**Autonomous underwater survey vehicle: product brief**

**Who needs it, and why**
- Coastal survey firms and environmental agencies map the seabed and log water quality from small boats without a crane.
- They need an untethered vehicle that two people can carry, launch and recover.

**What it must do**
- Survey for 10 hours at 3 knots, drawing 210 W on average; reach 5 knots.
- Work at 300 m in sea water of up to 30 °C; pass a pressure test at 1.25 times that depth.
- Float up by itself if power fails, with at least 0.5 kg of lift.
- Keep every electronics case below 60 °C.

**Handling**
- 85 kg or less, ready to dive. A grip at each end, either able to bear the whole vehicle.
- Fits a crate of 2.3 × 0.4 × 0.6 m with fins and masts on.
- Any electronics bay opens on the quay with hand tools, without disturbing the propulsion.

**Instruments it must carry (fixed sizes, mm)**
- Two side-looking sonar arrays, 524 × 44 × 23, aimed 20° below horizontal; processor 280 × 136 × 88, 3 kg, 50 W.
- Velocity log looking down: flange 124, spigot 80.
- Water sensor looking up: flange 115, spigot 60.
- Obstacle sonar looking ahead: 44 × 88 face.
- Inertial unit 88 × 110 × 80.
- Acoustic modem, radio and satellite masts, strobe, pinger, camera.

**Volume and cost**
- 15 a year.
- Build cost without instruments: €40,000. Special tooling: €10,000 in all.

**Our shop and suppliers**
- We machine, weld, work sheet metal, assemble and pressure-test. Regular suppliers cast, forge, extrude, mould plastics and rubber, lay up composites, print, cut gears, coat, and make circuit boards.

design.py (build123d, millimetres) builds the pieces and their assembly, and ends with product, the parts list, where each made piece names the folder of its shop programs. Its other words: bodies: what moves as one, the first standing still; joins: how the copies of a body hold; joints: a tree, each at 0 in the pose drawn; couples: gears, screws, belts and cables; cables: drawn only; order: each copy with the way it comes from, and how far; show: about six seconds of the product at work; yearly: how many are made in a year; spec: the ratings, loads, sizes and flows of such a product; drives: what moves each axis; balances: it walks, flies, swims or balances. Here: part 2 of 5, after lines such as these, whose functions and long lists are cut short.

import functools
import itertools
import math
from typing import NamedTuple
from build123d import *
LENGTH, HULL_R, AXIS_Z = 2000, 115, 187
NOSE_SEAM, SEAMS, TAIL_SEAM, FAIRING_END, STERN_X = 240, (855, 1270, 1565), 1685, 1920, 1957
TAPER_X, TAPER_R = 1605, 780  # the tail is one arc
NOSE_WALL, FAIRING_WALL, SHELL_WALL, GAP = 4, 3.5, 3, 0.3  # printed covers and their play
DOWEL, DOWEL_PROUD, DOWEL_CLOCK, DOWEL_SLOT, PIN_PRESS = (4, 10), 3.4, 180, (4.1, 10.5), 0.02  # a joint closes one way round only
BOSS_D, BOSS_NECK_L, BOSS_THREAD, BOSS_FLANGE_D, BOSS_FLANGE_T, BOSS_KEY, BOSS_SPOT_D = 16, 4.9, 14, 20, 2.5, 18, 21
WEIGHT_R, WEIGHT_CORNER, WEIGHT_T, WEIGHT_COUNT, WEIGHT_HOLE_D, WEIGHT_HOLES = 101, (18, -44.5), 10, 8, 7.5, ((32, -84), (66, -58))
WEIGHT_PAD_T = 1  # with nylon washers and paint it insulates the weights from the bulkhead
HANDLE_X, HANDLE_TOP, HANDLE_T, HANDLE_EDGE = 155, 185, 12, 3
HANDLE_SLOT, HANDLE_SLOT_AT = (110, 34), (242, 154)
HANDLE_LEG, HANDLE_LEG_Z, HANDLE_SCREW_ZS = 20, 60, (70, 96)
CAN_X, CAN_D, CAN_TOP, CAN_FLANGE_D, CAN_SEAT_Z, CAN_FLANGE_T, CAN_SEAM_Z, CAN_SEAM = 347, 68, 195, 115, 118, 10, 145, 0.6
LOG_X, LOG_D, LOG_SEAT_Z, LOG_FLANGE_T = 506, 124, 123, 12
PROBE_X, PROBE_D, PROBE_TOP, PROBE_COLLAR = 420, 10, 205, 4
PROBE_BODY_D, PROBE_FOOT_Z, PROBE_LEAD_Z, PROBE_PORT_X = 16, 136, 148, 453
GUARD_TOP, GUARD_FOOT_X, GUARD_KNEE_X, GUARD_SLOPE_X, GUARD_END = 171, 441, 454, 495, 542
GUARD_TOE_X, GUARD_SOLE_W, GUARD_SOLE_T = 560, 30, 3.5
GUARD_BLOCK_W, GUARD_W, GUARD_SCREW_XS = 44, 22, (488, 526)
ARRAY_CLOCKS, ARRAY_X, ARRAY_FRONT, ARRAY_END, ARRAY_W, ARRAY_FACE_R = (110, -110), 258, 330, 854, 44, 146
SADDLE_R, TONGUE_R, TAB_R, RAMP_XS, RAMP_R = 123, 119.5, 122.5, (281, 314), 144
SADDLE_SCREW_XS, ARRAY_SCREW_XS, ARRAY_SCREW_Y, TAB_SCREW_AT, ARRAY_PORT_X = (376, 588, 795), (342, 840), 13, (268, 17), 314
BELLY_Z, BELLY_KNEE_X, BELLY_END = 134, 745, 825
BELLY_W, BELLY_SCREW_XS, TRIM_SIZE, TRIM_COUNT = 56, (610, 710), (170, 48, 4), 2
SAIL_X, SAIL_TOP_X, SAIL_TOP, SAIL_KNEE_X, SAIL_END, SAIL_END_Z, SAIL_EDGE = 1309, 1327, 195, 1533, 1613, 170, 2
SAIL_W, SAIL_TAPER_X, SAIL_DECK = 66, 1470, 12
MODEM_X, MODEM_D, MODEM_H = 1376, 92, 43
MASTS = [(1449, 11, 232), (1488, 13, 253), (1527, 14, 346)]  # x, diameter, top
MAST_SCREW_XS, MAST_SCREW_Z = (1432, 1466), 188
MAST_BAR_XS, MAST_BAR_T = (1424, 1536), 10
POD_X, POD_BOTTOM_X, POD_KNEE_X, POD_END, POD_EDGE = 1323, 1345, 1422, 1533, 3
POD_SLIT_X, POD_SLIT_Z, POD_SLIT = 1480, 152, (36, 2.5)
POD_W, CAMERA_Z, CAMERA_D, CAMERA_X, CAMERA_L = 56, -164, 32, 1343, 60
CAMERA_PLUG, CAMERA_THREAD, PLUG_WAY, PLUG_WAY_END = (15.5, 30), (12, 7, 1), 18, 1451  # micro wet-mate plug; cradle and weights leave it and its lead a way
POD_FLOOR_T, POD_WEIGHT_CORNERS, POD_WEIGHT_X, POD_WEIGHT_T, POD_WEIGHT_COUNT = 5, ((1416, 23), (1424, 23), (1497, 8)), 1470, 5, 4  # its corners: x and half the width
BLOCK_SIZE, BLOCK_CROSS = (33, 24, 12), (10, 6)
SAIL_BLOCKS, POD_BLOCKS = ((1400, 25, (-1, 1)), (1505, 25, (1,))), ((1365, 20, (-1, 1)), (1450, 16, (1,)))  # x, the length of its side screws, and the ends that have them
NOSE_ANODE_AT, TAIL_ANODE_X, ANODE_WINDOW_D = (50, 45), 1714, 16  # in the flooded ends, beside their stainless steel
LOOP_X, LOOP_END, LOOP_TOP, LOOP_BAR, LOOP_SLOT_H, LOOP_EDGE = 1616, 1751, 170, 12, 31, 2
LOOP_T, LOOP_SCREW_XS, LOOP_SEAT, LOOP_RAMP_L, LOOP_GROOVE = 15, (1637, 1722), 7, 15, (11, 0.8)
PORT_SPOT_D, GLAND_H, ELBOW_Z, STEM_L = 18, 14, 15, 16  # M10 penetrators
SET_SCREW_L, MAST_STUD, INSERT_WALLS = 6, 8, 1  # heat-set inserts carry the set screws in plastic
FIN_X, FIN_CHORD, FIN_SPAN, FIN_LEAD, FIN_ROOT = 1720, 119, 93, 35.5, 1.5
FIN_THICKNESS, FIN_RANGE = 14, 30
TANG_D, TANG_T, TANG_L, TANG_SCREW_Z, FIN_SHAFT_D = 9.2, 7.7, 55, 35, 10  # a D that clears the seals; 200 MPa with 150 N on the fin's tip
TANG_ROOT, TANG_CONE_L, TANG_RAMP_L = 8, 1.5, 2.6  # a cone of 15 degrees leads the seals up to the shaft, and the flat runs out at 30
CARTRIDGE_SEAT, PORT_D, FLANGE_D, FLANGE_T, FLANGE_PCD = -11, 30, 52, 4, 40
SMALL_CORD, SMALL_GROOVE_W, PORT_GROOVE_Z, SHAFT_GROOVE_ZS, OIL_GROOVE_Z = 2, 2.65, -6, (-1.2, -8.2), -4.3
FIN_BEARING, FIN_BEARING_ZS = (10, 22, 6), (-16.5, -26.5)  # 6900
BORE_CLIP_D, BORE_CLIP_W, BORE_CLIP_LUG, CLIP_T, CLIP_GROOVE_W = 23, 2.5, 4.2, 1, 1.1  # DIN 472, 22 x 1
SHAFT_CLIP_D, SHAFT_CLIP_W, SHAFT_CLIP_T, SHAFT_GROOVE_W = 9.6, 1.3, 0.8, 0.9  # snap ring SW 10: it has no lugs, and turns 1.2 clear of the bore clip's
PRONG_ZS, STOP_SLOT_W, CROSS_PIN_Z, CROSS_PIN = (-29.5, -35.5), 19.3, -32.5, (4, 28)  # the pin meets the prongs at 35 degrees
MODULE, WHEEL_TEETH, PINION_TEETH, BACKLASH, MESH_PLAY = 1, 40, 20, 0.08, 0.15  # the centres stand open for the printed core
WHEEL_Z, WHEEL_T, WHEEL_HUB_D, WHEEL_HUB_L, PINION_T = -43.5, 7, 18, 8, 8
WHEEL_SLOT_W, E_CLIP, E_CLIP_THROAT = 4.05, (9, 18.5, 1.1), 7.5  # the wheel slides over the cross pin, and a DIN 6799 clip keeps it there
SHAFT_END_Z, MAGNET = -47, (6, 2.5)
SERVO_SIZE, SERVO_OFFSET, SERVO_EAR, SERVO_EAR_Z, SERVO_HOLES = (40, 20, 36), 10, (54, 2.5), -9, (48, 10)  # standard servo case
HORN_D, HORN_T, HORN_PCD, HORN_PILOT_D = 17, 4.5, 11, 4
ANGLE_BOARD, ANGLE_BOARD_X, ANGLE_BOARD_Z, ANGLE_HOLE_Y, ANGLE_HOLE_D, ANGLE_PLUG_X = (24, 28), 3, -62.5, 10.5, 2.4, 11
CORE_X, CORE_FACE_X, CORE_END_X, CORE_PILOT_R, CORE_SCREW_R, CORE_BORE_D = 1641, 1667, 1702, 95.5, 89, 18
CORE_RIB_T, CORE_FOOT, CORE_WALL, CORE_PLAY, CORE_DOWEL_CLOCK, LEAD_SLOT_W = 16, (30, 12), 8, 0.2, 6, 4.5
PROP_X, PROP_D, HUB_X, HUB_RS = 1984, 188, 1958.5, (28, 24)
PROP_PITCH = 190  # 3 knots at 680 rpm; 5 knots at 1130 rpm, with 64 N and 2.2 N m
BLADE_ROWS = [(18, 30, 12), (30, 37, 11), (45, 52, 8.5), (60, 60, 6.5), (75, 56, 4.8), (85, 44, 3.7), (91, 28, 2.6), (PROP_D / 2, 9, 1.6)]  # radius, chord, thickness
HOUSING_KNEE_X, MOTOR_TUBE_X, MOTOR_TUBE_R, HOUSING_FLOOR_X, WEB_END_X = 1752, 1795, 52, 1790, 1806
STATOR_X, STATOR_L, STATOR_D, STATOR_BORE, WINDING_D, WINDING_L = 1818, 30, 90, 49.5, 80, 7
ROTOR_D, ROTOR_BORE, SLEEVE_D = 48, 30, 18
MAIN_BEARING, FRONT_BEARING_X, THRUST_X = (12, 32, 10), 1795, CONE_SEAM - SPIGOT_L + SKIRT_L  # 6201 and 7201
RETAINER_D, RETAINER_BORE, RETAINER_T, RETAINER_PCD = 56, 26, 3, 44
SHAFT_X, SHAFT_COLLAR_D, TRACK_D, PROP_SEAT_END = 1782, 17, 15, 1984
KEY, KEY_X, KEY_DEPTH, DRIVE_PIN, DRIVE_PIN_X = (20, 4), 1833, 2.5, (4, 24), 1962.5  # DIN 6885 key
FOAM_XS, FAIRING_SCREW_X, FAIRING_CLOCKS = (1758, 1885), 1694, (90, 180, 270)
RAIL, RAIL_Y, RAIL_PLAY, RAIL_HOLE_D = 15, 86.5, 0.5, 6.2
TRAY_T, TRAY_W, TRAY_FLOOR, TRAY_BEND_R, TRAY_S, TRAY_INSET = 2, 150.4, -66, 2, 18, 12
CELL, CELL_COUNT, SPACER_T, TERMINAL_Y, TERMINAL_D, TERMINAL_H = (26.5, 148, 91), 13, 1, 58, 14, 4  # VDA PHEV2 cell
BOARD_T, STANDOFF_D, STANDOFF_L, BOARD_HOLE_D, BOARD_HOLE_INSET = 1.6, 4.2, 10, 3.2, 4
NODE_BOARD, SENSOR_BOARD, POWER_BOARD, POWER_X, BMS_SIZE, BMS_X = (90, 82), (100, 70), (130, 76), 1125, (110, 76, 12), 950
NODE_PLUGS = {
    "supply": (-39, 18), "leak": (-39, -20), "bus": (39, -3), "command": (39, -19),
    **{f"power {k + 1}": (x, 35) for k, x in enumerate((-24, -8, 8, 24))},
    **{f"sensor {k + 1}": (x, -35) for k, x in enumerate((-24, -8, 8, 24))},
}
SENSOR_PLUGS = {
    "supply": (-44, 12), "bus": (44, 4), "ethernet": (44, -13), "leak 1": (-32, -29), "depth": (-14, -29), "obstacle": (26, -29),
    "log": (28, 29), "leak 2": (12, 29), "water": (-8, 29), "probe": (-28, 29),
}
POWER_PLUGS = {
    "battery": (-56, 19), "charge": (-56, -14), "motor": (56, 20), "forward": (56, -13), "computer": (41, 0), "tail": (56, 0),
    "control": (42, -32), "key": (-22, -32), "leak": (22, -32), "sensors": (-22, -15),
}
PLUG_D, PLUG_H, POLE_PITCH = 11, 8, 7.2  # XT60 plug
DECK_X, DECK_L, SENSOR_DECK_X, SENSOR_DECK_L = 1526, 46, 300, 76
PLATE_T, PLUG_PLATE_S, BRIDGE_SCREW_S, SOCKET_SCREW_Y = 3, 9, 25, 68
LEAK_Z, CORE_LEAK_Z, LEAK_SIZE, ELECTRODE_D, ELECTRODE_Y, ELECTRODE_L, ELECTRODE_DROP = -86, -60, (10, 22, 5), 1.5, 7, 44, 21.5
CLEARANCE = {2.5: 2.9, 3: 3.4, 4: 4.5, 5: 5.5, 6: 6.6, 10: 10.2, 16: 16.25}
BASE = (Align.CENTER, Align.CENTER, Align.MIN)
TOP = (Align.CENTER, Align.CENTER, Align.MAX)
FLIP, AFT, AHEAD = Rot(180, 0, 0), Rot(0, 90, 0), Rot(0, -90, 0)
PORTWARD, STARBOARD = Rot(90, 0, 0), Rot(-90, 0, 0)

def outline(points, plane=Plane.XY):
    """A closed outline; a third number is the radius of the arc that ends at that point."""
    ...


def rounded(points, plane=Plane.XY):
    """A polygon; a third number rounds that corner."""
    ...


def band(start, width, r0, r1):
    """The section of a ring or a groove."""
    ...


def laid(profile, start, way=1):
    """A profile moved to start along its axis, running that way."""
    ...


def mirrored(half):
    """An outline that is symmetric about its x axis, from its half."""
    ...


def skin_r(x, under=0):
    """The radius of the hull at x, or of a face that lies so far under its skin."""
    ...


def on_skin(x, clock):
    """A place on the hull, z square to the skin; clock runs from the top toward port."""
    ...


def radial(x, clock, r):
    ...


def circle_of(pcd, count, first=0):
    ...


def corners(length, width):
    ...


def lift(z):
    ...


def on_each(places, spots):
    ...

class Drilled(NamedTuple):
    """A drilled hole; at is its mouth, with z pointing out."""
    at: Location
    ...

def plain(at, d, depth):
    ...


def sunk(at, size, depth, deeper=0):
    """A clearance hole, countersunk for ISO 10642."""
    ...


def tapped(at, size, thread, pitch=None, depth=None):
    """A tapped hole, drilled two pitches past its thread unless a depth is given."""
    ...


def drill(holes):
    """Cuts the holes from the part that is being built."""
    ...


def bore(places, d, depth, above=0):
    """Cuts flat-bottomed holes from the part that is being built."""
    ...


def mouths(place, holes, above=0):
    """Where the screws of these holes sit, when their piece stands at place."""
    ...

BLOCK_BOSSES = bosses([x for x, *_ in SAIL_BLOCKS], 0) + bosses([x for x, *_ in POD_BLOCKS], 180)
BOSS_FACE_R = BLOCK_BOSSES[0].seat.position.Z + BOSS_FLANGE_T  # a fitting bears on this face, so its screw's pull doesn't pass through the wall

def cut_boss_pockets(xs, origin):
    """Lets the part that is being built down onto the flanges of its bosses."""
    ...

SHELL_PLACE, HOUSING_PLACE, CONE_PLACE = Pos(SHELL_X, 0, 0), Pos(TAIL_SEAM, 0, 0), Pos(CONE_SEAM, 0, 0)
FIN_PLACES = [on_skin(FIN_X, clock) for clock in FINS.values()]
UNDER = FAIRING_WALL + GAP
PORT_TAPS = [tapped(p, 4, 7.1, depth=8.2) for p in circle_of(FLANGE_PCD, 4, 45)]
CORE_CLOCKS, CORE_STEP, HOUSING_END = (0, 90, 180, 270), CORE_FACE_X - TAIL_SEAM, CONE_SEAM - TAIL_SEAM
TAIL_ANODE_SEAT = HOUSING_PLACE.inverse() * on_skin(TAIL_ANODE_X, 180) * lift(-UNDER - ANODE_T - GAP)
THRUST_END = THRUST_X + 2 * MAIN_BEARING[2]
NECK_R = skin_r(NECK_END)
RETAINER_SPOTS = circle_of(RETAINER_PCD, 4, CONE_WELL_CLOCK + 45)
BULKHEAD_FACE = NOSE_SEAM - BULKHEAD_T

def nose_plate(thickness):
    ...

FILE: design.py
def make_weight_pad():
    return nose_plate(WEIGHT_PAD_T)


OVER_FLANGE_Z = CAN_SEAT_Z + CAN_FLANGE_T + 1
HANDLE_END, HANDLE_HEEL = CAN_X - CAN_D / 2 - 1, CAN_X - CAN_FLANGE_D / 2 - 2
HANDLE_SOLE, HANDLE_TOE_Z = HULL_R + GAP, HULL_R - 7
HANDLE_OUTLINE = laid([(HANDLE_X - 1.5, HANDLE_TOE_Z), (HANDLE_X + 29, HANDLE_TOP, 24), (HANDLE_END, HANDLE_TOP), (HANDLE_END, OVER_FLANGE_Z),
                       (HANDLE_HEEL, OVER_FLANGE_Z, 3.5), (HANDLE_HEEL, HANDLE_SOLE), (BULKHEAD_FACE, HANDLE_SOLE, 3.5), (BULKHEAD_FACE, HANDLE_LEG_Z, 3),
                       (BULKHEAD_FACE - HANDLE_LEG, HANDLE_LEG_Z, 3), (BULKHEAD_FACE - HANDLE_LEG, HANDLE_TOE_Z, 3.5)], -BULKHEAD_FACE)
HANDLE_HOLES = [plain(Pos(-HANDLE_LEG, 0, z) * AHEAD, CLEARANCE[6], HANDLE_LEG + 0.5) for z in HANDLE_SCREW_ZS]


def make_front_handle():
    """Its leg goes down through the nose to the bulkhead."""
    with BuildPart() as part:
        extrude(rounded(HANDLE_OUTLINE, Plane.XZ), HANDLE_T / 2, both=True)
        with BuildSketch(Plane.XZ), Locations((HANDLE_SLOT_AT[0] - BULKHEAD_FACE, HANDLE_SLOT_AT[1])):
            SlotOverall(*HANDLE_SLOT)
        extrude(amount=HANDLE_T, both=True, mode=Mode.SUBTRACT)
        rims = [e for face in part.faces().filter_by(Axis.Y) for e in face.edges()]
        fillet([e for e in rims if e.center().Z > OVER_FLANGE_Z + 1 and e.center().X < HANDLE_END - BULKHEAD_FACE - 1], HANDLE_EDGE)
        drill(HANDLE_HOLES)
    return part.part


# ================================================================ fittings of the sonar section
def cut_hull(length, play=GAP):
    """Fits the part that is being built to the hull, whose axis is its x axis."""
    Cylinder(HULL_R + play, 2 * length, rotation=(0, 90, 0), mode=Mode.SUBTRACT)


GUARD_PLACE, GUARD_SEAT_Z = Pos(PROBE_X, 0, 0), HULL_R + 8.5
GUARD_INSERT = Pos(0, -PROBE_BODY_D / 2 - SET_SCREW_L - 1, GUARD_TOP - 10) * PORTWARD
GUARD_SCREWS = [Pos(x - PROBE_X, 0, GUARD_SEAT_Z) for x in GUARD_SCREW_XS]


def make_probe_guard():
    front, knee, end = CAN_X + CAN_D / 2 + 1 - PROBE_X, GUARD_KNEE_X - PROBE_X, GUARD_END - PROBE_X
    side = [(front, OVER_FLANGE_Z), (front, GUARD_TOP), (GUARD_SLOPE_X - PROBE_X, GUARD_TOP, 2), (end, HULL_R + 1), (end, HULL_R - 3),
            (GUARD_FOOT_X - PROBE_X, HULL_R - 3), (GUARD_FOOT_X - PROBE_X, OVER_FLANGE_Z, 8)]
    plan = [(front, GUARD_BLOCK_W / 2), (0, GUARD_BLOCK_W / 2), (knee, GUARD_W / 2), (end, GUARD_W / 2)]
    with BuildPart() as part:
        extrude(rounded(side, Plane.XZ), GUARD_BLOCK_W, both=True)
        extrude(outline([*plan, *[(x, -y) for x, y in plan[::-1]]]), GUARD_TOP + 1, dir=(0, 0, 1), mode=Mode.INTERSECT)
        with BuildSketch(Plane.XY.offset(HULL_R + GUARD_SOLE_T)), Locations(((GUARD_FOOT_X + GUARD_TOE_X) / 2 - PROBE_X, 0)):
            RectangleRounded(GUARD_TOE_X - GUARD_FOOT_X, GUARD_SOLE_W, 6)
        extrude(amount=-2 * GUARD_SOLE_T)
        cut_hull(GUARD_TOE_X - PROBE_X + 1)
        cut_boss_pockets(GUARD_SCREW_XS, PROBE_X)
        bore([lift(GUARD_TOP)], PROBE_BODY_D + GAP, GUARD_TOP - HULL_R, above=1)
        bore([Pos(PROBE_PORT_X - PROBE_X, 0, PROBE_LEAD_Z - 12)], PORT_SPOT_D - 1, 30)
        with Locations(lift(HULL_R - 5)):  # open below, so that the guard drops over the probe's lead
            Box(PROBE_PORT_X - PROBE_X + 5, 8, PROBE_LEAD_Z - HULL_R + 10, align=(Align.MIN, Align.CENTER, Align.MIN), mode=Mode.SUBTRACT)
        bore(GUARD_SCREWS, 13, 0, above=50)
        bore(GUARD_SCREWS, CLEARANCE[6], 15)
        bore([GUARD_INSERT], 8.5, 0, above=10)
        bore([GUARD_INSERT], 6 + INSERT_WALLS, SET_SCREW_L + 3)
    return part.part


# Saddle, array and fairing share an origin on the hull's axis, under the array's front; z looks out.
ARRAY_PLACES = [radial(ARRAY_FRONT, clock, 0) for clock in ARRAY_CLOCKS]
SADDLE_FROM, SADDLE_TO, SADDLE_CORNER = ARRAY_X - ARRAY_FRONT, ARRAY_END - ARRAY_FRONT, 6
ARRAY_SCREW_SPOTS = [Pos(x - ARRAY_FRONT, side * ARRAY_SCREW_Y, 0) for x in ARRAY_SCREW_XS for side in (-1, 1)]
TAB_SCREW_SPOTS = [Pos(TAB_SCREW_AT[0] - ARRAY_FRONT, side * TAB_SCREW_AT[1], 0) for side in (-1, 1)]
SADDLE_SCREW_HOLES = [sunk(Pos(x - ARRAY_FRONT, 0, SADDLE_R), 6, 10, 0.5) for x in SADDLE_SCREW_XS]
SADDLE_HOLES = [*SADDLE_SCREW_HOLES, plain(Pos(ARRAY_PORT_X - ARRAY_FRONT, 0, TONGUE_R), 24, 7),
                *[tapped(p * lift(SADDLE_R), 5, 11) for p in ARRAY_SCREW_SPOTS], *[tapped(p * lift(TONGUE_R), 3, 7) for p in TAB_SCREW_SPOTS]]
TAB_HOLES = [sunk(p * lift(TAB_R), 3, 4) for p in TAB_SCREW_SPOTS]


def make_array_saddle():
    with BuildPart() as part:
        with BuildSketch(Plane.XY.offset(SADDLE_R)), Locations(((SADDLE_FROM + SADDLE_TO) / 2, 0)):
            RectangleRounded(SADDLE_TO - SADDLE_FROM, ARRAY_W, SADDLE_CORNER)
        extrude(amount=-12)
        with Locations((0, 0, TONGUE_R)):
            Box(100, 2 * ARRAY_W, 10, align=(Align.MAX, Align.CENTER, Align.MIN), mode=Mode.SUBTRACT)
        cut_hull(SADDLE_TO + 1)
        cut_boss_pockets(SADDLE_SCREW_XS, ARRAY_FRONT)
        drill(SADDLE_HOLES)
    return part.part


def make_array_fairing():
    foot, crest = (x - ARRAY_FRONT for x in RAMP_XS)
    with BuildPart() as part:
        extrude(rounded([(SADDLE_FROM, TONGUE_R), (SADDLE_FROM, TAB_R), (foot, TAB_R, 6), (crest, RAMP_R, 6), (-GAP, RAMP_R), (-GAP, TONGUE_R)], Plane.XZ), ARRAY_W / 2, both=True)
        fillet(part.edges().filter_by(Axis.Z).group_by(Axis.X)[0], SADDLE_CORNER)
        room = [(foot + 1, TONGUE_R - 1), (crest + 1, RAMP_R - SHELL_WALL + 0.5), (1, RAMP_R - SHELL_WALL + 0.5), (1, TONGUE_R - 1)]
        extrude(outline(room, Plane.XZ), ARRAY_W / 2 - SHELL_WALL, both=True, mode=Mode.SUBTRACT)
        drill(TAB_HOLES)
    return part.part


BELLY_PLACE = radial(LOG_X, 180, 0)  # z looks down
TRIM_X, TRIM_TOP = sum(BELLY_SCREW_XS) / 2 - LOG_X, BOSS_FACE_R + TRIM_COUNT * TRIM_SIZE[2]
TRIM_PLACES = [BELLY_PLACE * Pos(TRIM_X, 0, BOSS_FACE_R + k * TRIM_SIZE[2]) for k in range(TRIM_COUNT)]
BELLY_HOLES = [sunk(Pos(x - LOG_X, 0, BELLY_Z), 6, BELLY_Z - TRIM_TOP + 1) for x in BELLY_SCREW_XS]


def make_belly_fairing():
    """It carries the trim weights."""
    knee, end = BELLY_KNEE_X - LOG_X, BELLY_END - LOG_X
    with BuildPart() as part:
        extrude(rounded([(40, HULL_R - 5), (40, BELLY_Z), (knee, BELLY_Z, 200), (end, HULL_R + 1.8), (end, HULL_R - 5)], Plane.XZ), BELLY_W / 2, both=True)
        fillet([e for e in part.edges() if abs(e.center().Y) > BELLY_W / 2 - 1 and e.center().Z > HULL_R + 4 and e.center().X > 41], 3)
        Cylinder(LOG_D / 2 + 1, 2 * BELLY_Z + 2, mode=Mode.SUBTRACT)
        cut_hull(end + 1)
        with BuildSketch(Plane.XY.offset(TRIM_TOP)), Locations((TRIM_X, 0)):
            RectangleRounded(TRIM_SIZE[0] + 1, TRIM_SIZE[1] + 1, 3)
        extrude(amount=-30, mode=Mode.SUBTRACT)
        drill(BELLY_HOLES)
    return part.part


def make_trim_weight():
    with BuildPart() as part:
        with BuildSketch():
            RectangleRounded(*TRIM_SIZE[:2], 4)
            with Locations(*[(x - LOG_X - TRIM_X, 0) for x in BELLY_SCREW_XS]):
                Circle(3.5, mode=Mode.SUBTRACT)
        extrude(amount=TRIM_SIZE[2])
    return part.part


# ================================================================ sail, pod and rear handle
def teardrop(front, knee, end, half, tip, bulge, z):
    """The plan of sail and pod: a round front, straight flanks, and arcs that close to a small tip."""
    return outline([(front + half, half, half), (knee, half), (end - tip, tip, bulge), (end, 0, tip), (end - tip, -tip, tip),
                    (knee, -half, bulge), (front + half, -half), (front, 0, half)], Plane.XY.offset(z))


def side_seats(blocks, origin, out=None):
    """Where the side screws of sail or pod bear, or places so far out on their axes; each goes 8 into its block."""
    return [Pos(x + end * BLOCK_CROSS[0] - origin, 0, BOSS_FACE_R + BLOCK_CROSS[1]) * side * lift(out or BLOCK_SIZE[1] / 2 + length - 8)
            for x, length, ends in blocks for end in ends for side in (PORTWARD, STARBOARD)]


def leave_bosses(blocks, origin):
    """Takes from the room inside a shell the bosses that reach in to its blocks."""
    with Locations(*side_seats(blocks, origin, BLOCK_SIZE[1] / 2 + 0.1)):
        Cylinder(6.5, SAIL_W / 2, align=BASE, mode=Mode.SUBTRACT)


def cut_side_holes(seats):
    bore(seats, 8.2, 0, above=15)
    bore(seats, CLEARANCE[4], 18)


SAIL_PLACE, POD_PLACE = Pos(SAIL_X, 0, 0), radial(POD_X, 180, 0)
MODEM_PLACE = Pos(MODEM_X, 0, SAIL_TOP)
MODEM_TAPS = [tapped(p * FLIP, 4, 9.5) for p in circle_of(42, 4)]
MAST_SPOTS = [Pos(x - SAIL_X, 0, SAIL_TOP) for x, _, _ in MASTS]
SAIL_FOOT_Z = 105
MAST_BAR_PLACE, MAST_BAR_L = Pos(MAST_BAR_XS[0], 0, MAST_SCREW_Z), MAST_BAR_XS[1] - MAST_BAR_XS[0]
MAST_BAR_SIDES = [tapped(Pos(x - MAST_BAR_XS[0], 0, 0) * side * lift(BLOCK_SIZE[1] / 2), 4, 9.5, depth=12.5) for x in MAST_SCREW_XS for side in (PORTWARD, STARBOARD)]
MAST_BAR_HOLES = [*MAST_BAR_SIDES, *[tapped(Pos(x - MAST_BAR_XS[0], 0, MAST_BAR_T / 2), MAST_STUD, MAST_BAR_T + 2.5) for x, _, _ in MASTS]]
MAST_SCREWS = mouths(MAST_BAR_PLACE, MAST_BAR_SIDES, SAIL_BLOCKS[0][1] - 8)


def make_mast_bar():
    """It lies in the sail's deck, and the masts screw into it."""
    with BuildPart() as part:
        with BuildSketch(), Locations((MAST_BAR_L / 2, 0)):
            RectangleRounded(MAST_BAR_L, BLOCK_SIZE[1], 3)
        extrude(amount=MAST_BAR_T / 2, both=True)
        drill(MAST_BAR_HOLES)
    return part.part


def make_sail():
    def plan(z, wall):
        front = (SAIL_TOP_X - SAIL_X) * (z - HULL_R) / (SAIL_TOP - HULL_R)
        return teardrop(front + wall, SAIL_TAPER_X - SAIL_X, SAIL_END - SAIL_X - 2 * wall, SAIL_W / 2 - wall, 5 - wall * 0.7, 360, z)

    def slope(wall):
        knee, end = SAIL_KNEE_X - SAIL_X, SAIL_END - SAIL_X + 1
        return outline([(-10, 90), (-10, SAIL_TOP + 1), (knee - 3, SAIL_TOP + 1 - wall), (end, SAIL_END_Z - wall), (end, 90)], Plane.XZ)

    with BuildPart() as room:
        loft([plan(SAIL_FOOT_Z - 1, SHELL_WALL), plan(SAIL_TOP - SAIL_DECK, SHELL_WALL)], ruled=True)
        extrude(slope(SHELL_WALL + 1), SAIL_W, both=True, mode=Mode.INTERSECT)
        leave_bosses(SAIL_BLOCKS, SAIL_X)
    with BuildPart() as part:
        loft([plan(SAIL_FOOT_Z, 0), plan(SAIL_TOP, 0)], ruled=True)
        extrude(slope(0), SAIL_W, both=True, mode=Mode.INTERSECT)
        fillet([e for e in part.edges() if e.bounding_box().min.Z > SAIL_END_Z - 1 and e.bounding_box().size.X > 1], SAIL_EDGE)
        add(room.part, mode=Mode.SUBTRACT)
        with BuildSketch(Plane.XY.offset(MAST_SCREW_Z + MAST_BAR_T / 2)), Locations((sum(MAST_BAR_XS) / 2 - SAIL_X, 0)):
            RectangleRounded(MAST_BAR_L + 2 * GAP, BLOCK_SIZE[1] + 0.2, 3)
        extrude(amount=-SAIL_DECK, mode=Mode.SUBTRACT)
        cut_side_holes(side_seats(SAIL_BLOCKS, SAIL_X) + on_each([SAIL_PLACE.inverse()], MAST_SCREWS))
        cut_hull(SAIL_END - SAIL_X + 1)
        modem = Pos(MODEM_X - SAIL_X, 0, SAIL_TOP)
        bore([modem], 12, SAIL_DECK + 1, above=1)
        bore([modem * h.at * FLIP for h in MODEM_TAPS], CLEARANCE[4], SAIL_DECK + 1, above=1)
        bore([Pos(SAIL_KNEE_X + 25 - SAIL_X, 0, SAIL_TOP)], 4, 20)  # air vent
        bore(MAST_SPOTS, MAST_STUD + 0.5, SAIL_DECK + 1)
    return part.part

CAMERA_PLACE = Pos(CAMERA_X, 0, CAMERA_Z) * AFT
POD_INSERT = Pos(CAMERA_X + 40 - POD_X, 0, AXIS_Z)
POD_WEIGHT_HOLE = sunk(Pos(POD_WEIGHT_X - POD_X, 0, AXIS_Z), 6, POD_FLOOR_T + 1)
POD_WEIGHT_PLACES = [POD_PLACE * POD_WEIGHT_HOLE.at * lift(-POD_FLOOR_T - k * POD_WEIGHT_T) * FLIP for k in range(POD_WEIGHT_COUNT)]


def make_pod():
    """z looks down; the camera looks out of its raked front."""
    def plan(z, wall, tail_walls=1):
        front = (POD_BOTTOM_X - POD_X) * (z - HULL_R) / (AXIS_Z - HULL_R)
        return teardrop(front + wall, POD_KNEE_X - POD_X, POD_END - POD_X - tail_walls * wall, POD_W / 2 - wall, 2.5 - wall / 2, 420, z)

    camera = POD_PLACE.inverse() * CAMERA_PLACE
    with BuildPart() as room:
        loft([plan(z, SHELL_WALL, tail_walls=3) for z in (SAIL_FOOT_Z - 1, AXIS_Z - POD_FLOOR_T)], ruled=True)
        with Locations(camera * lift(-20)):  # the camera's cradle
            Cylinder(CAMERA_D / 2 + 5, CAMERA_L + 23, align=BASE, mode=Mode.SUBTRACT)
        leave_bosses(POD_BLOCKS, POD_X)
    with BuildPart() as part:
        loft([plan(SAIL_FOOT_Z, 0), plan(AXIS_Z - POD_EDGE, 0)], ruled=True)
        loft([plan(AXIS_Z - POD_EDGE * (1 - math.sin(a)), POD_EDGE * (1 - math.cos(a))) for a in map(math.radians, (0, 25, 50, 90))])  # its rounded lower edge
        add(room.part, mode=Mode.SUBTRACT)
        cut_side_holes(side_seats(POD_BLOCKS, POD_X))
        cut_hull(POD_END - POD_X + 1)
        bore([camera * FLIP], CAMERA_D + GAP, CAMERA_L, above=20)
        bore([camera * FLIP], PLUG_WAY, CAMERA_L + 5)
        bore([Pos(POD_END - POD_X - 29, 0, AXIS_Z)], 5, POD_FLOOR_T + 1, above=1)  # drain
        bore([POD_INSERT], 6 + INSERT_WALLS, SET_SCREW_L + 3)
        with BuildSketch(Plane.XZ), Locations((POD_SLIT_X - POD_X, POD_SLIT_Z)):
            SlotOverall(*POD_SLIT, rotation=90)
        extrude(amount=POD_W, both=True, mode=Mode.SUBTRACT)
        drill([POD_WEIGHT_HOLE])
    return part.part


def make_pod_weight():
    """It forks round the camera's plug and lead; the pod's flanks keep it from turning."""
    with BuildPart() as part:
        with BuildSketch():
            add(rounded(mirrored([(x - POD_WEIGHT_X, half, 3) for x, half in POD_WEIGHT_CORNERS])))
            with Locations((PLUG_WAY_END - POD_WEIGHT_X, 0)):
                RectangleRounded(2 * CAMERA_PLUG[1], PLUG_WAY, 4, align=(Align.MAX, Align.CENTER), mode=Mode.SUBTRACT)
            Circle(WEIGHT_HOLE_D / 2, mode=Mode.SUBTRACT)
        extrude(amount=POD_WEIGHT_T)
    return part.part


BLOCK_PLACES = [boss.seat * lift(BOSS_FLANGE_T) for boss in BLOCK_BOSSES]
BLOCK_HOLES = [plain(lift(BLOCK_SIZE[2]), CLEARANCE[6], BLOCK_SIZE[2] + 1),
               *[tapped(Pos(end * BLOCK_CROSS[0], 0, BLOCK_CROSS[1]) * side * lift(BLOCK_SIZE[1] / 2), 4, 9.5, depth=12.5) for end in (-1, 1) for side in (PORTWARD, STARBOARD)]]


def make_fairing_block():
    with BuildPart() as part:
        with BuildSketch():
            RectangleRounded(*BLOCK_SIZE[:2], 2)
        extrude(amount=BLOCK_SIZE[2])
        drill(BLOCK_HOLES)
    return part.part


LOOP_PLACE, LOOP_L, LOOP_CORNER = Pos(LOOP_X, 0, 0), LOOP_END - LOOP_X, 27
LOOP_SLOT_Z = LOOP_TOP - LOOP_BAR - LOOP_SLOT_H / 2
LOOP_SAG = LOOP_GROOVE[0] ** 2 / (8 * HULL_R)  # how far the hull falls away under the edges of the groove


def loop_sole(up=0):
    """From aft forward; behind the seam it steps down through the tail fairing, onto the housing."""
    rows = [(LOOP_END, UNDER), (TAIL_SEAM + LOOP_RAMP_L, UNDER, UNDER - TAPER_R), (TAIL_SEAM + 1, 0), (LOOP_X, 0, -TAPER_R)]
    return [(x - LOOP_X, skin_r(x, under) - LOOP_SAG + up, *arc) for x, under, *arc in rows]


LOOP_OUTLINE = [(0, LOOP_TOP - LOOP_CORNER), (LOOP_CORNER, LOOP_TOP, LOOP_CORNER), (LOOP_L - LOOP_CORNER, LOOP_TOP), (LOOP_L, LOOP_TOP - LOOP_CORNER, LOOP_CORNER), *loop_sole()]
LOOP_SEATS = [Pos(x - LOOP_X, 0, math.floor(skin_r(x)) + LOOP_SEAT) for x in LOOP_SCREW_XS]
LOOP_WELL_D = 9.5


def make_rear_handle():
    """Its screws go in through the grip; the groove in its sole stands it on two edges, so that it can't rock on the round hull."""
    with BuildPart() as part:
        extrude(outline(LOOP_OUTLINE, Plane.XZ), LOOP_T / 2, both=True)
        with BuildSketch(Plane.XZ), Locations((LOOP_L / 2, LOOP_SLOT_Z)):
            SlotOverall(LOOP_L - 2 * LOOP_BAR, LOOP_SLOT_H)
        extrude(amount=LOOP_T, both=True, mode=Mode.SUBTRACT)
        fillet([e for face in part.faces().filter_by(Axis.Y) for e in face.edges() if e.center().Z > HULL_R + 2], LOOP_EDGE)
        extrude(outline([(LOOP_L + 1, 80), *loop_sole(LOOP_GROOVE[1]), (-1, 80)], Plane.XZ), LOOP_GROOVE[0] / 2, both=True, mode=Mode.SUBTRACT)
        bore(LOOP_SEATS, LOOP_WELL_D, 0, above=70)
        bore(LOOP_SEATS, CLEARANCE[5], 12)
    return part.part


FAIRING_HOLES = [sunk(HOUSING_PLACE.inverse() * on_skin(FAIRING_SCREW_X, clock), 4, 5) for clock in FAIRING_CLOCKS]


def make_tail_fairing():
    """Flooded; it covers the cartridges and the cone's screws, and draws off aft, past the fin shafts and the rear handle, with the hull closed.
    A rib inside keeps the float in its place."""
    own, rim_r, rim_x, rib_r, rib_x = HOUSING_PLACE.inverse(), NECK_R + 0.2, FAIRING_END - 12, MOTOR_TUBE_R + 1, FOAM_XS[1] + GAP
    arc = FAIRING_WALL - TAPER_R
    section = [(TAIL_SEAM, skin_r(TAIL_SEAM)), (FAIRING_END, skin_r(FAIRING_END), TAPER_R), (FAIRING_END, rim_r), (rim_x + 3, rim_r),
               (rim_x, skin_r(rim_x, FAIRING_WALL)), (rib_x + 3, skin_r(rib_x + 3, FAIRING_WALL), arc), (rib_x + 3, rib_r), (rib_x, rib_r),
               (rib_x, skin_r(rib_x, FAIRING_WALL)), (TAIL_SEAM, skin_r(TAIL_SEAM, FAIRING_WALL), arc)]
    with BuildPart() as part:
        revolve(outline(laid(section, -TAIL_SEAM)), Axis.X)
        for place in FIN_PLACES:
            with BuildSketch(Plane(own * place)), Locations((-25, 0)):
                SlotCenterToCenter(50, FIN_SHAFT_D + 1.5)
            extrude(amount=10, both=True, mode=Mode.SUBTRACT)
        bore([TAIL_ANODE_SEAT], ANODE_WINDOW_D, 0, above=15)
        Box(2 * (LOOP_END + GAP - TAIL_SEAM), LOOP_T + 2 * GAP, HULL_R, align=BASE, mode=Mode.SUBTRACT)
        drill(FAIRING_HOLES)
    return part.part


FOAM_UNDER = FAIRING_WALL + 0.5
FOAM_CONE = (skin_r(HOUSING_KNEE_X, UNDER) - MOTOR_TUBE_R) / (MOTOR_TUBE_X - HOUSING_KNEE_X)
FOAM_PLACE = Pos(FOAM_XS[0], 0, 0)
FOAM_OUTSIDE = laid([(FOAM_XS[0], skin_r(FOAM_XS[0], FOAM_UNDER)), (FOAM_XS[1], skin_r(FOAM_XS[1], FOAM_UNDER), TAPER_R - FOAM_UNDER)], -FOAM_XS[0])
FOAM_INSIDE = laid([(FOAM_XS[0], MOTOR_TUBE_R + GAP + FOAM_CONE * (MOTOR_TUBE_X - FOAM_XS[0])), (MOTOR_TUBE_X, MOTOR_TUBE_R + GAP),
                    (FOAM_XS[1], MOTOR_TUBE_R + GAP)], -FOAM_XS[0])


def make_tail_float():
    """Rigid closed-cell PVC subsea foam of 300 kg/m3, which crushes at 70 bar; the trim counts its true mass."""
    with BuildPart() as part:
        revolve(outline([*FOAM_OUTSIDE, *FOAM_INSIDE[::-1]]), Axis.X)
    return part.part


# ================================================================ fin drive
FIN_SEAT_R, FIN_BEARING_TOP = FIN_BEARING[1] / 2, FIN_BEARING_ZS[0] + FIN_BEARING[2]
CARTRIDGE_R, CARTRIDGE_BORE_R = PORT_D / 2 - 0.02, FIN_SHAFT_D / 2 + 0.06  # in a knock the shaft bears on this bore, and spares its bearings
PORT_GROOVE_R, SHAFT_GROOVE_R, OIL_GROOVE = PORT_D / 2 - 1.55, FIN_SHAFT_D / 2 + 1.7, (1.85, 6)
CARTRIDGE_OUTSIDE = [(PRONG_ZS[1], CARTRIDGE_R - 0.7), (PRONG_ZS[1] + 0.7, CARTRIDGE_R), (0, CARTRIDGE_R), (0, FLANGE_D / 2), (FLANGE_T - 1, FLANGE_D / 2), (FLANGE_T, FLANGE_D / 2 - 1)]
CARTRIDGE_INSIDE = [(PRONG_ZS[1], FIN_SEAT_R + 0.5), (PRONG_ZS[1] + 0.5, FIN_SEAT_R), (FIN_BEARING_TOP, FIN_SEAT_R), (FIN_BEARING_TOP, FIN_SEAT_R - 2),
                    (FIN_BEARING_TOP + 0.5, FIN_SEAT_R - 2), (FIN_BEARING_TOP + 0.5, CARTRIDGE_BORE_R), (FLANGE_T, CARTRIDGE_BORE_R)]
CLIP_Z, SHAFT_CLIP_Z = FIN_BEARING_ZS[1] - CLIP_GROOVE_W, FIN_BEARING_ZS[1] - SHAFT_GROOVE_W
CARTRIDGE_GROOVES = [*[(z, SMALL_GROOVE_W, SHAFT_GROOVE_R) for z in SHAFT_GROOVE_ZS], (OIL_GROOVE_Z, *OIL_GROOVE), (CLIP_Z, CLIP_GROOVE_W, BORE_CLIP_D / 2)]
CARTRIDGE_HOLES = [sunk(h.at * lift(FLANGE_T), 4, FLANGE_T + 0.5) for h in PORT_TAPS]


def make_fin_cartridge():
    with BuildPart() as part:
        revolve(outline([*CARTRIDGE_OUTSIDE, *CARTRIDGE_INSIDE[::-1]], Plane.ZX), Axis.Z)
        revolve(outline(band(PORT_GROOVE_Z, SMALL_GROOVE_W, PORT_GROOVE_R, PORT_D), Plane.ZX), Axis.Z, mode=Mode.SUBTRACT)
        for z, width, r in CARTRIDGE_GROOVES:
            revolve(outline(band(z, width, 1, r), Plane.ZX), Axis.Z, mode=Mode.SUBTRACT)
        with Locations(lift(PRONG_ZS[0])):
            Box(2 * PORT_D, STOP_SLOT_W, 10, align=TOP, mode=Mode.SUBTRACT)
        drill(CARTRIDGE_HOLES)
    return part.part


SPACER_Z = FIN_BEARING_ZS[1] + FIN_BEARING[2]
SPACER_RS, SPACER_L = (FIN_SEAT_R - 2, FIN_SEAT_R - 0.05), FIN_BEARING_ZS[0] - SPACER_Z - 0.05


def make_bearing_spacer():
    """It lies between the outer rings of a fin's two bearings."""
    with BuildPart() as part:
        revolve(outline(band(0, SPACER_L, *SPACER_RS), Plane.ZX), Axis.Z)
    return part.part


TANG_Z = FIN_ROOT - CARTRIDGE_SEAT
FIN_SHAFT_TOP, FIN_SHAFT_R, FIN_COLLAR_R = TANG_Z + TANG_L, FIN_SHAFT_D / 2, 6.25
FIN_SHAFT_INNER = [(SHAFT_END_Z, FIN_SHAFT_R - 0.5), (SHAFT_END_Z + 0.5, FIN_SHAFT_R - 0.015), (SHAFT_CLIP_Z - 0.5, FIN_SHAFT_R - 0.015), (SHAFT_CLIP_Z, FIN_SHAFT_R),
                   (SPACER_Z, FIN_SHAFT_R), (SPACER_Z, FIN_COLLAR_R)]
TANG_R, TANG_CONE_Z = TANG_D / 2, TANG_Z + TANG_ROOT
FLAT_Y, FLAT_Z = TANG_R - TANG_T, TANG_CONE_Z + TANG_CONE_L + 1 + TANG_RAMP_L
FIN_SHAFT_OUTER = [(FIN_SHAFT_TOP, TANG_R - 0.7), (FIN_SHAFT_TOP - 2, TANG_R), (TANG_CONE_Z + TANG_CONE_L, TANG_R), (TANG_CONE_Z, FIN_SHAFT_R),
                   (FIN_BEARING_ZS[0], FIN_SHAFT_R), (FIN_BEARING_ZS[0], FIN_COLLAR_R)]
MAGNET_POCKET_D, E_CLIP_GROOVE_W = MAGNET[0] + 0.1, E_CLIP[2] + 0.05
CROSS_PIN_HOLE = plain(Pos(-FIN_SHAFT_R, 0, CROSS_PIN_Z) * AHEAD, CROSS_PIN[0] - PIN_PRESS, FIN_SHAFT_D + 2)
TANG_HOLE = tapped(Pos(0, FLAT_Y, TANG_SCREW_Z - CARTRIDGE_SEAT) * PORTWARD, 4, TANG_T + 2)


def make_fin_shaft():
    """Cold-drawn bar, of 380 MPa yield or more; it goes through its seals tang first."""
    flat = [(-FIN_SHAFT_D, FLAT_Z - TANG_RAMP_L), (-TANG_R, FLAT_Z - TANG_RAMP_L), (FLAT_Y, FLAT_Z), (FLAT_Y, FIN_SHAFT_TOP + 1), (-FIN_SHAFT_D, FIN_SHAFT_TOP + 1)]
    with BuildPart() as part:
        revolve(outline([(SHAFT_END_Z, 0), *FIN_SHAFT_INNER, *FIN_SHAFT_OUTER[::-1], (FIN_SHAFT_TOP, 0)], Plane.ZX), Axis.Z)
        for z, width, d in ((SHAFT_CLIP_Z, SHAFT_GROOVE_W, SHAFT_CLIP_D), (WHEEL_Z - E_CLIP_GROOVE_W, E_CLIP_GROOVE_W, E_CLIP[0])):
            revolve(outline(band(z, width, d / 2, FIN_SHAFT_D), Plane.ZX), Axis.Z, mode=Mode.SUBTRACT)
        extrude(outline(flat, Plane.YZ), FIN_SHAFT_D, both=True, mode=Mode.SUBTRACT)
        bore([lift(SHAFT_END_Z) * FLIP], MAGNET_POCKET_D, MAGNET[1])
        drill([CROSS_PIN_HOLE, TANG_HOLE])
    return part.part


def gear_outline(teeth):
    """Involute teeth of 20 degrees, one of them on +x."""
    pitch_r, pressure = MODULE * teeth / 2, math.radians(20)
    base_r, tip_r, root_r = pitch_r * math.cos(pressure), pitch_r + MODULE, pitch_r - 1.25 * MODULE
    start_r = max(base_r, root_r + 0.4 * MODULE)

    def half_angle(r):
        roll = math.acos(base_r / r)
        return (math.pi * MODULE / 2 - BACKLASH) / (2 * pitch_r) + math.tan(pressure) - pressure - math.tan(roll) + roll

    def at(r, angle):
        return r * math.cos(angle), r * math.sin(angle)

    foot = half_angle(start_r) + 0.25 * MODULE / root_r
    with BuildLine() as tooth:
        for side in (-1, 1):
            Line(at(root_r, side * foot), at(start_r, side * half_angle(start_r)))
            ThreePointArc(*[at(r, side * half_angle(r)) for r in (start_r, pitch_r, tip_r)])
        Line(*[at(tip_r, side * half_angle(tip_r)) for side in (-1, 1)])
        Line(at(root_r, foot), at(root_r, 2 * math.pi / teeth - foot))
    return Face(Wire([edge.rotate(Axis.Z, 360 * k / teeth) for k in range(teeth) for edge in tooth.edges()]))


WHEEL_SLOT_Z = CROSS_PIN_Z - WHEEL_Z - CROSS_PIN[0] / 2 - 0.1


def make_fin_wheel():
    with BuildPart() as part:
        extrude(gear_outline(WHEEL_TEETH), WHEEL_T, dir=(0, 0, 1))
        Cylinder(WHEEL_HUB_D / 2, WHEEL_T + WHEEL_HUB_L, align=BASE)
        drill([Drilled(lift(WHEEL_T + WHEEL_HUB_L), FIN_SHAFT_D, 20, sink=FIN_SHAFT_D + 0.8)])
        with Locations(lift(WHEEL_SLOT_Z)):
            Box(2 * WHEEL_HUB_D, WHEEL_SLOT_W, WHEEL_HUB_L, align=BASE, mode=Mode.SUBTRACT)
    return part.part


GEAR_CENTRES = MODULE * (WHEEL_TEETH + PINION_TEETH) / 2 + MESH_PLAY
PINION_Z = CARTRIDGE_SEAT + WHEEL_Z - (PINION_T - WHEEL_T) / 2
PINION_PLACES = [p * Pos(-GEAR_CENTRES, 0, PINION_Z) * Rot(0, 0, 180 / PINION_TEETH) for p in FIN_PLACES]
SERVO_ON_FIN = Pos(-GEAR_CENTRES, 0, PINION_Z - HORN_T)  # the middle of its output, on top of the case
SERVO_PLACES = [p * SERVO_ON_FIN for p in FIN_PLACES]
PINION_HOLES = [plain(p * lift(PINION_T), CLEARANCE[2.5], PINION_T + 1) for p in circle_of(HORN_PCD, 3)]


def make_pinion():
    with BuildPart() as part:
        extrude(gear_outline(PINION_TEETH), PINION_T, dir=(0, 0, 1))
        drill([plain(lift(PINION_T), HORN_PILOT_D, PINION_T + 1), *PINION_HOLES])
    return part.part


def foil(chord, thickness, lead, edge, plane):
    """A NACA four-digit section with a blunt trailing edge; its nose lies lead ahead of the origin."""
    spots = [0.02, 0.07, 0.16, 0.3, 0.5, 0.75, 1]
    upper = [(chord * u - lead, 5 * (thickness - 0.3 * edge) * (0.2969 * u ** 0.5 - 0.126 * u - 0.3516 * u ** 2 + 0.2843 * u ** 3 - 0.1036 * u ** 4) + edge * u / 2) for u in spots]
    lower = [(x, -y) for x, y in upper]
    with BuildSketch(plane) as sketch:
        with BuildLine():
            Spline(*upper[::-1], (-lead, 0), *lower)
            Line(lower[-1], upper[-1])
        make_face()
    return sketch.sketch


FIN_HOLE = sunk(Pos(0, -FIN_THICKNESS / 2, TANG_SCREW_Z) * PORTWARD, 4, FIN_THICKNESS + 1, 0.1)


def make_fin():
    """Its socket is a D, so it goes on one way round only."""
    play, cone_z = 0.15, FIN_ROOT + TANG_ROOT
    with BuildPart() as hollow:
        revolve(outline([(0, 0), (0, FIN_SHAFT_R + play), (cone_z, FIN_SHAFT_R + play), (cone_z + TANG_CONE_L, TANG_R + play),
                         (FIN_ROOT + TANG_L + 1, TANG_R + play), (FIN_ROOT + TANG_L + 1, 0)], Plane.ZX), Axis.Z)
        with Locations((0, FLAT_Y - 0.1, CARTRIDGE_SEAT + FLAT_Z)):
            Box(TANG_D, TANG_D, TANG_L, align=(Align.CENTER, Align.MAX, Align.MIN), mode=Mode.SUBTRACT)
    with BuildPart() as part:
        extrude(foil(FIN_CHORD, FIN_THICKNESS, FIN_LEAD, 1.4, Plane.XY.offset(FIN_ROOT)), FIN_SPAN, dir=(0, 0, 1))
        add(hollow.part, mode=Mode.SUBTRACT)
        drill([FIN_HOLE])
    return part.part


CORE_PLACE = Pos(CORE_FACE_X, 0, 0)
EAR_SPOTS = [Pos(-SERVO_OFFSET, 0, SERVO_EAR_Z) * p for p in corners(*SERVO_HOLES)]
ANGLE_SPOTS = [Pos(0, side * ANGLE_HOLE_Y, ANGLE_BOARD_Z) for side in (-1, 1)]
CORE_SCREWS = [radial(-CORE_FOOT[1], clock, CORE_SCREW_R) * AHEAD for clock in CORE_CLOCKS]
CORE_RIB = laid([(CORE_X, 0), (CORE_X, 70), (CORE_FACE_X - CORE_FOOT[1], 85), (CORE_FACE_X, 85), (CORE_FACE_X, 82), (CORE_END_X, 68), (CORE_END_X, 0)], -CORE_FACE_X)
CORE_PROBE = Pos(CORE_END_X - CORE_FACE_X, 0, CORE_LEAK_Z) * AFT
SERVO_LEAD = Pos(-SERVO_OFFSET - SERVO_SIZE[0] / 2, 0, 6 - SERVO_SIZE[2]) * AHEAD


def make_servo_core():
    """It carries the four servos and angle boards, and draws out forward while the fins stay mounted. Its feet are centred in the housing's bore,
    and their step sets the gears' centres; each servo bears on its pocket's front wall, and its lead drops down a slot there."""
    fins = [CORE_PLACE.inverse() * p for p in FIN_PLACES]
    servos, turns = [p * SERVO_ON_FIN for p in fins], [Rot(clock, 0, 0) for clock in CORE_CLOCKS]
    length, width, height = SERVO_SIZE
    with BuildPart() as part:
        with BuildSketch(Plane.YZ):
            with PolarLocations(CORE_SCREW_R - 5, 4):
                RectangleRounded(30, CORE_FOOT[0], 6)
            Circle(CORE_PILOT_R - CORE_PLAY, mode=Mode.INTERSECT)
        extrude(amount=-CORE_FOOT[1])
        rib = extrude(outline(CORE_RIB, Plane.XZ), CORE_RIB_T / 2, both=True, mode=Mode.PRIVATE)
        add([turn * rib for turn in turns])
        with Locations(*[p * Pos(-SERVO_OFFSET, 0, SERVO_EAR_Z) for p in servos]):
            Box(SERVO_EAR[0] + 22, width + 2 * CORE_WALL, height + SERVO_EAR_Z + 4, align=TOP)
        with Locations(*[p * lift(ANGLE_BOARD_Z) for p in fins]):
            Box(12, ANGLE_BOARD[1], 14, align=TOP)
        split(bisect_by=Plane.YZ.offset(CORE_X - CORE_FACE_X))
        with Locations(*[p * Pos(-SERVO_OFFSET + CORE_PLAY, 0, 0) for p in servos]):
            Box(length + 2 * CORE_PLAY, width + 2 * CORE_PLAY, height + 0.5, align=TOP, mode=Mode.SUBTRACT)
        with Locations(*[p * SERVO_LEAD * Pos(-4, 0, -1) for p in servos]):
            Box(height, LEAD_SLOT_W, 30, align=(Align.MIN, Align.CENTER, Align.MIN), mode=Mode.SUBTRACT)
        bore([Pos(CORE_X - CORE_FACE_X, 0, 0) * AHEAD], CORE_BORE_D, 100, above=1)
        bore(CORE_SCREWS, CLEARANCE[4], CORE_FOOT[1] + 1)
        bore([radial(0, CORE_DOWEL_CLOCK, CORE_SCREW_R) * AFT], DOWEL[0] + CORE_PLAY, CORE_FOOT[1] + 1)
        bore([*[p * spot for p in servos for spot in EAR_SPOTS], CORE_PROBE], 2.3, 9)
        bore([p * spot for p in fins for spot in ANGLE_SPOTS], 1.7, 7)
    return part.part


# ================================================================ propeller drive
SHAFT_PLACE = Pos(THRUST_END, 0, 0)  # the collar that takes the thrust
JOURNAL_R, NUT_D = MAIN_BEARING[0] / 2, 8
JOURNAL_X, THREAD_RELIEF = FRONT_BEARING_X + 0.5, (2.65, 3.1)  # width and radius
SHAFT_FRONT = laid([(SHAFT_X, NUT_D / 2 - 0.8), (SHAFT_X + 0.8, NUT_D / 2), (JOURNAL_X, NUT_D / 2), (JOURNAL_X, JOURNAL_R - 0.5), (JOURNAL_X + 0.5, JOURNAL_R),
                    (THRUST_END, JOURNAL_R), (THRUST_END, SHAFT_COLLAR_D / 2)], -THRUST_END)
SHAFT_BACK = laid([(LENGTH, NUT_D / 2 - 0.8), (LENGTH - 0.8, NUT_D / 2), (PROP_SEAT_END, NUT_D / 2), (PROP_SEAT_END, JOURNAL_R - 0.5), (PROP_SEAT_END - 0.5, JOURNAL_R),
                   (HUB_X, JOURNAL_R), (HUB_X, TRACK_D / 2 - 0.5), (HUB_X - 1.5, TRACK_D / 2), (THRUST_END + 4, TRACK_D / 2), (THRUST_END + 4, SHAFT_COLLAR_D / 2)], -THRUST_END)
SHAFT_RELIEFS = [JOURNAL_X - THREAD_RELIEF[0] - THRUST_END, PROP_SEAT_END - THRUST_END]
SHAFT_HOLES = [plain(Pos(DRIVE_PIN_X - THRUST_END, -JOURNAL_R, 0) * PORTWARD, DRIVE_PIN[0], 2 * JOURNAL_R + 1)]


def make_propeller_shaft():
    """The seals run on hard chrome."""
    with BuildPart() as part:
        revolve(outline([(SHAFT_FRONT[0][0], 0), *SHAFT_FRONT, *SHAFT_BACK[::-1], (SHAFT_BACK[0][0], 0)]), Axis.X)
        for x in SHAFT_RELIEFS:
            revolve(outline(band(x, *THREAD_RELIEF, NUT_D / 2 + 0.5)), Axis.X, mode=Mode.SUBTRACT)
        with BuildSketch(Plane.XY.offset(JOURNAL_R - KEY_DEPTH)), Locations((KEY_X - THRUST_END, 0)):
            SlotOverall(*KEY)
        extrude(amount=KEY[1], mode=Mode.SUBTRACT)
        drill(SHAFT_HOLES)
    return part.part


ROTOR_HUB_X = FRONT_BEARING_X + MAIN_BEARING[2]
ROTOR_HUB_L, ROTOR_HUB_BORE, KEYWAY_W, KEYWAY_TOP = THRUST_X - ROTOR_HUB_X, 2 * JOURNAL_R + 0.02, KEY[1] + 0.02, JOURNAL_R + 1.8
ROTOR_SEAT_R, ROTOR_STOP_R, ROTOR_STOP_X = ROTOR_BORE / 2 - 0.03, ROTOR_BORE / 2 + 2, STATOR_X + STATOR_L
ROTOR_HUB_FRONT = laid([(ROTOR_HUB_X, SLEEVE_D / 2), (STATOR_X, SLEEVE_D / 2), (STATOR_X, ROTOR_SEAT_R - 0.5), (STATOR_X + 0.5, ROTOR_SEAT_R),
                        (ROTOR_STOP_X, ROTOR_SEAT_R), (ROTOR_STOP_X, ROTOR_STOP_R)], -ROTOR_HUB_X)
ROTOR_HUB_BACK = laid([(THRUST_X, SLEEVE_D / 2), (ROTOR_STOP_X + 3, SLEEVE_D / 2), (ROTOR_STOP_X + 3, ROTOR_STOP_R)], -ROTOR_HUB_X)


def make_rotor_hub():
    """It carries the rotor, and spaces the front bearing from the thrust pair."""
    with BuildPart() as part:
        revolve(outline([(0, ROTOR_HUB_BORE / 2), *ROTOR_HUB_FRONT, *ROTOR_HUB_BACK[::-1], (ROTOR_HUB_L, ROTOR_HUB_BORE / 2)]), Axis.X)
        Box(3 * ROTOR_HUB_L, KEYWAY_TOP, KEYWAY_W, align=(Align.CENTER, Align.MIN, Align.CENTER), mode=Mode.SUBTRACT)
    return part.part


RETAINER_PLACE = Pos(THRUST_X, 0, 0) * AHEAD
RETAINER_HOLES = [sunk(p * lift(RETAINER_T), 3, RETAINER_T + 1) for p in RETAINER_SPOTS]


def make_bearing_retainer():
    with BuildPart() as part:
        with BuildSketch():
            Circle(RETAINER_D / 2)
            Circle(RETAINER_BORE / 2, mode=Mode.SUBTRACT)
        extrude(amount=RETAINER_T)
        drill(RETAINER_HOLES)
    return part.part


PROP_PLACE = Pos(PROP_X, 0, 0)


def make_propeller():
    """Two blades of constant pitch, right-handed. Its washer lands on the shaft's shoulder, so the nut can't crush the hub."""
    sections = []
    for r, chord, thickness in BLADE_ROWS:
        angle = math.atan2(PROP_PITCH, 2 * math.pi * r)
        sections.append(foil(chord, thickness, chord / 2, 0.9, Plane((0, 0, r), x_dir=(math.sin(angle), -math.cos(angle), 0), z_dir=(0, 0, 1))))
    hub = [(HUB_X, JOURNAL_R + 0.1), (HUB_X, HUB_RS[0], 1), (LENGTH, HUB_RS[1], 5), (LENGTH, 11), (PROP_SEAT_END, 11), (PROP_SEAT_END, JOURNAL_R + 0.1)]
    with BuildPart() as part:
        blade = loft(sections, mode=Mode.PRIVATE)
        revolve(rounded(laid(hub, -PROP_X)), Axis.X)
        add([blade, blade.rotate(Axis.X, 180)])
        with BuildSketch(Plane.XZ), Locations((DRIVE_PIN_X - PROP_X - 4, 0)):
            SlotCenterToCenter(8, DRIVE_PIN[0] + 0.2)
        extrude(amount=DRIVE_PIN[1] / 2 + 0.5, both=True, mode=Mode.SUBTRACT)
    return part.part


# ================================================================ racks and battery
class Unit(NamedTuple):
    """A bought box of electronics: the middle of its base, its size, its tapped holes underneath, and its plugs."""
    place: Location
    size: tuple
    feet: list
    plugs: dict

    def socket(self, name):
        """Where a plug sits: on the top at (x, y), or at a place of its own."""
        spot = self.plugs[name]
        return spot if isinstance(spot, Location) else Pos(*spot, self.size[2])

    def plug(self, name):
        return self.place * self.socket(name) * lift(PLUG_H)

    @property
    def holes(self):
        return [tapped(p * FLIP, 4, 7.5) for p in self.feet]


def on_floor(x, y=0):
    return Pos(x, y, TRAY_FLOOR)


def pair(length):
    return [Pos(-length / 2, 0, 0), Pos(length / 2, 0, 0)]


FLANGE_Z = RAIL / 2 + TRAY_T
DECK_PLACE, SENSOR_DECK_PLACE, TAIL_PLATE_PLACE = Pos(DECK_X, 0, FLANGE_Z), Pos(SENSOR_DECK_X, 0, FLANGE_Z), Pos(SEAMS[2] + PLUG_PLATE_S, 0, 0) * AFT

SONAR_UNIT = Unit(on_floor(505), (280, 136, 88), corners(250, 110), {
    "port array": (-125, -58), "starboard array": (-125, 58), "supply": (120, 22), "ethernet": (120, -18)})
LOG_UNIT = Unit(on_floor(315), (80, 110, 50), corners(60, 90), {"head": Pos(-40, 25, 19) * AHEAD, "supply": (33, -18), "inertial": (33, -40)})
INERTIAL_UNIT = Unit(on_floor(1337), (88, 110, 80), corners(70, 90), {"computer": (25, 45), "log": (25, -45)})
COMPUTER = Unit(on_floor(1442, 38), (100, 60, 80), corners(84, 44), {
    "supply": (-42, -2), "control": (-42, -20), "inertial": (-42, 20), "fore bus": (-26, -4), "switch": (-8, -20), "radio": (8, -20), "modem": (32, -20),
    "aft bus": (40, 0), "pack": (-10, 8), "leak": Pos(50, 10, 20) * AFT, "camera": Pos(50, -20, 36) * AFT})
SWITCH_UNIT = Unit(on_floor(1442, -8), (100, 22, 80), pair(80), {"sonar": (-40, 0), "obstacle": (-24, 0), "computer": (-8, 0), "socket": (43, 0)})
RADIO_UNIT = Unit(on_floor(1442, -35), (100, 22, 80), pair(80), {"mast 1": (-42, 0), "mast 2": (-26, 0), "mast 3": (-10, 0), "computer": (8, 0), "backup": (43, 0)})
MODEM_UNIT = Unit(on_floor(1442, -61), (100, 22, 80), pair(80), {"head": (-42, 0), "computer": (32, 0)})
BACKUP_UNIT = Unit(DECK_PLACE * Pos(0, -12, TRAY_T), (40, 76, 22), pair(24), {"radio": (-8, -23)})
KEY_UNIT = Unit(DECK_PLACE * Pos(0, -68, TRAY_T), (40, 14, 12), pair(26), {"board": (0, 0)})
COUPLER_UNIT = Unit(DECK_PLACE * Pos(0, 55, TRAY_T), (40, 20, 12), pair(26), {"socket": (-12, 0), "loom": (12, 0)})
DECK_UNITS = [BACKUP_UNIT, KEY_UNIT, COUPLER_UNIT]
DRIVER_UNIT = Unit(TAIL_PLATE_PLACE * Pos(6, 42, PLATE_T), (76, 56, 22), corners(62, 42), {
    "supply": (-31, 21), "phases": (-9, -22), "hall": (8, -22), "command": (28, -16)})


class Board(NamedTuple):
    """A board on four standoffs: the middle of its underside, its size and its plugs."""
    place: Location
    size: tuple
    plugs: dict

    def plug(self, name):
        return self.place * Pos(*self.plugs[name], BOARD_T)

    @property
    def holes(self):
        return corners(*[side - 2 * BOARD_HOLE_INSET for side in self.size[:2]])

    @property
    def standoffs(self):
        return [self.place * p * lift(-STANDOFF_L) for p in self.holes]


PACK_FLOOR = TRAY_FLOOR + SPACER_T
CELL_PITCH, CELL_TOP = CELL[0] + SPACER_T, PACK_FLOOR + CELL[2]
PACK_X, STACK_L = (SEAMS[0] + SEAMS[1]) / 2, CELL_COUNT * CELL_PITCH + SPACER_T
LINER_PLACE, LID_PLACE = Pos(PACK_X, 0, CELL_TOP), Pos(PACK_X, 0, CELL_TOP + SPACER_T)
SENSORS = Board(SENSOR_DECK_PLACE * lift(STANDOFF_L) * Rot(0, 0, -90), SENSOR_BOARD, SENSOR_PLUGS)
NODE = Board(TAIL_PLATE_PLACE * Pos(12, -33, STANDOFF_L), NODE_BOARD, NODE_PLUGS)
POWER = Board(Pos(POWER_X, 0, CELL_TOP + SPACER_T + STANDOFF_L), POWER_BOARD, POWER_PLUGS)
BMS = Board(Pos(BMS_X, 0, CELL_TOP + SPACER_T + STANDOFF_L), BMS_SIZE, {
    "cells": (-15, -34), "plus": (-15, 34), "load": (50, 14), "port taps": (20, -34), "starboard taps": (20, 34), "bus": (50, -4)})
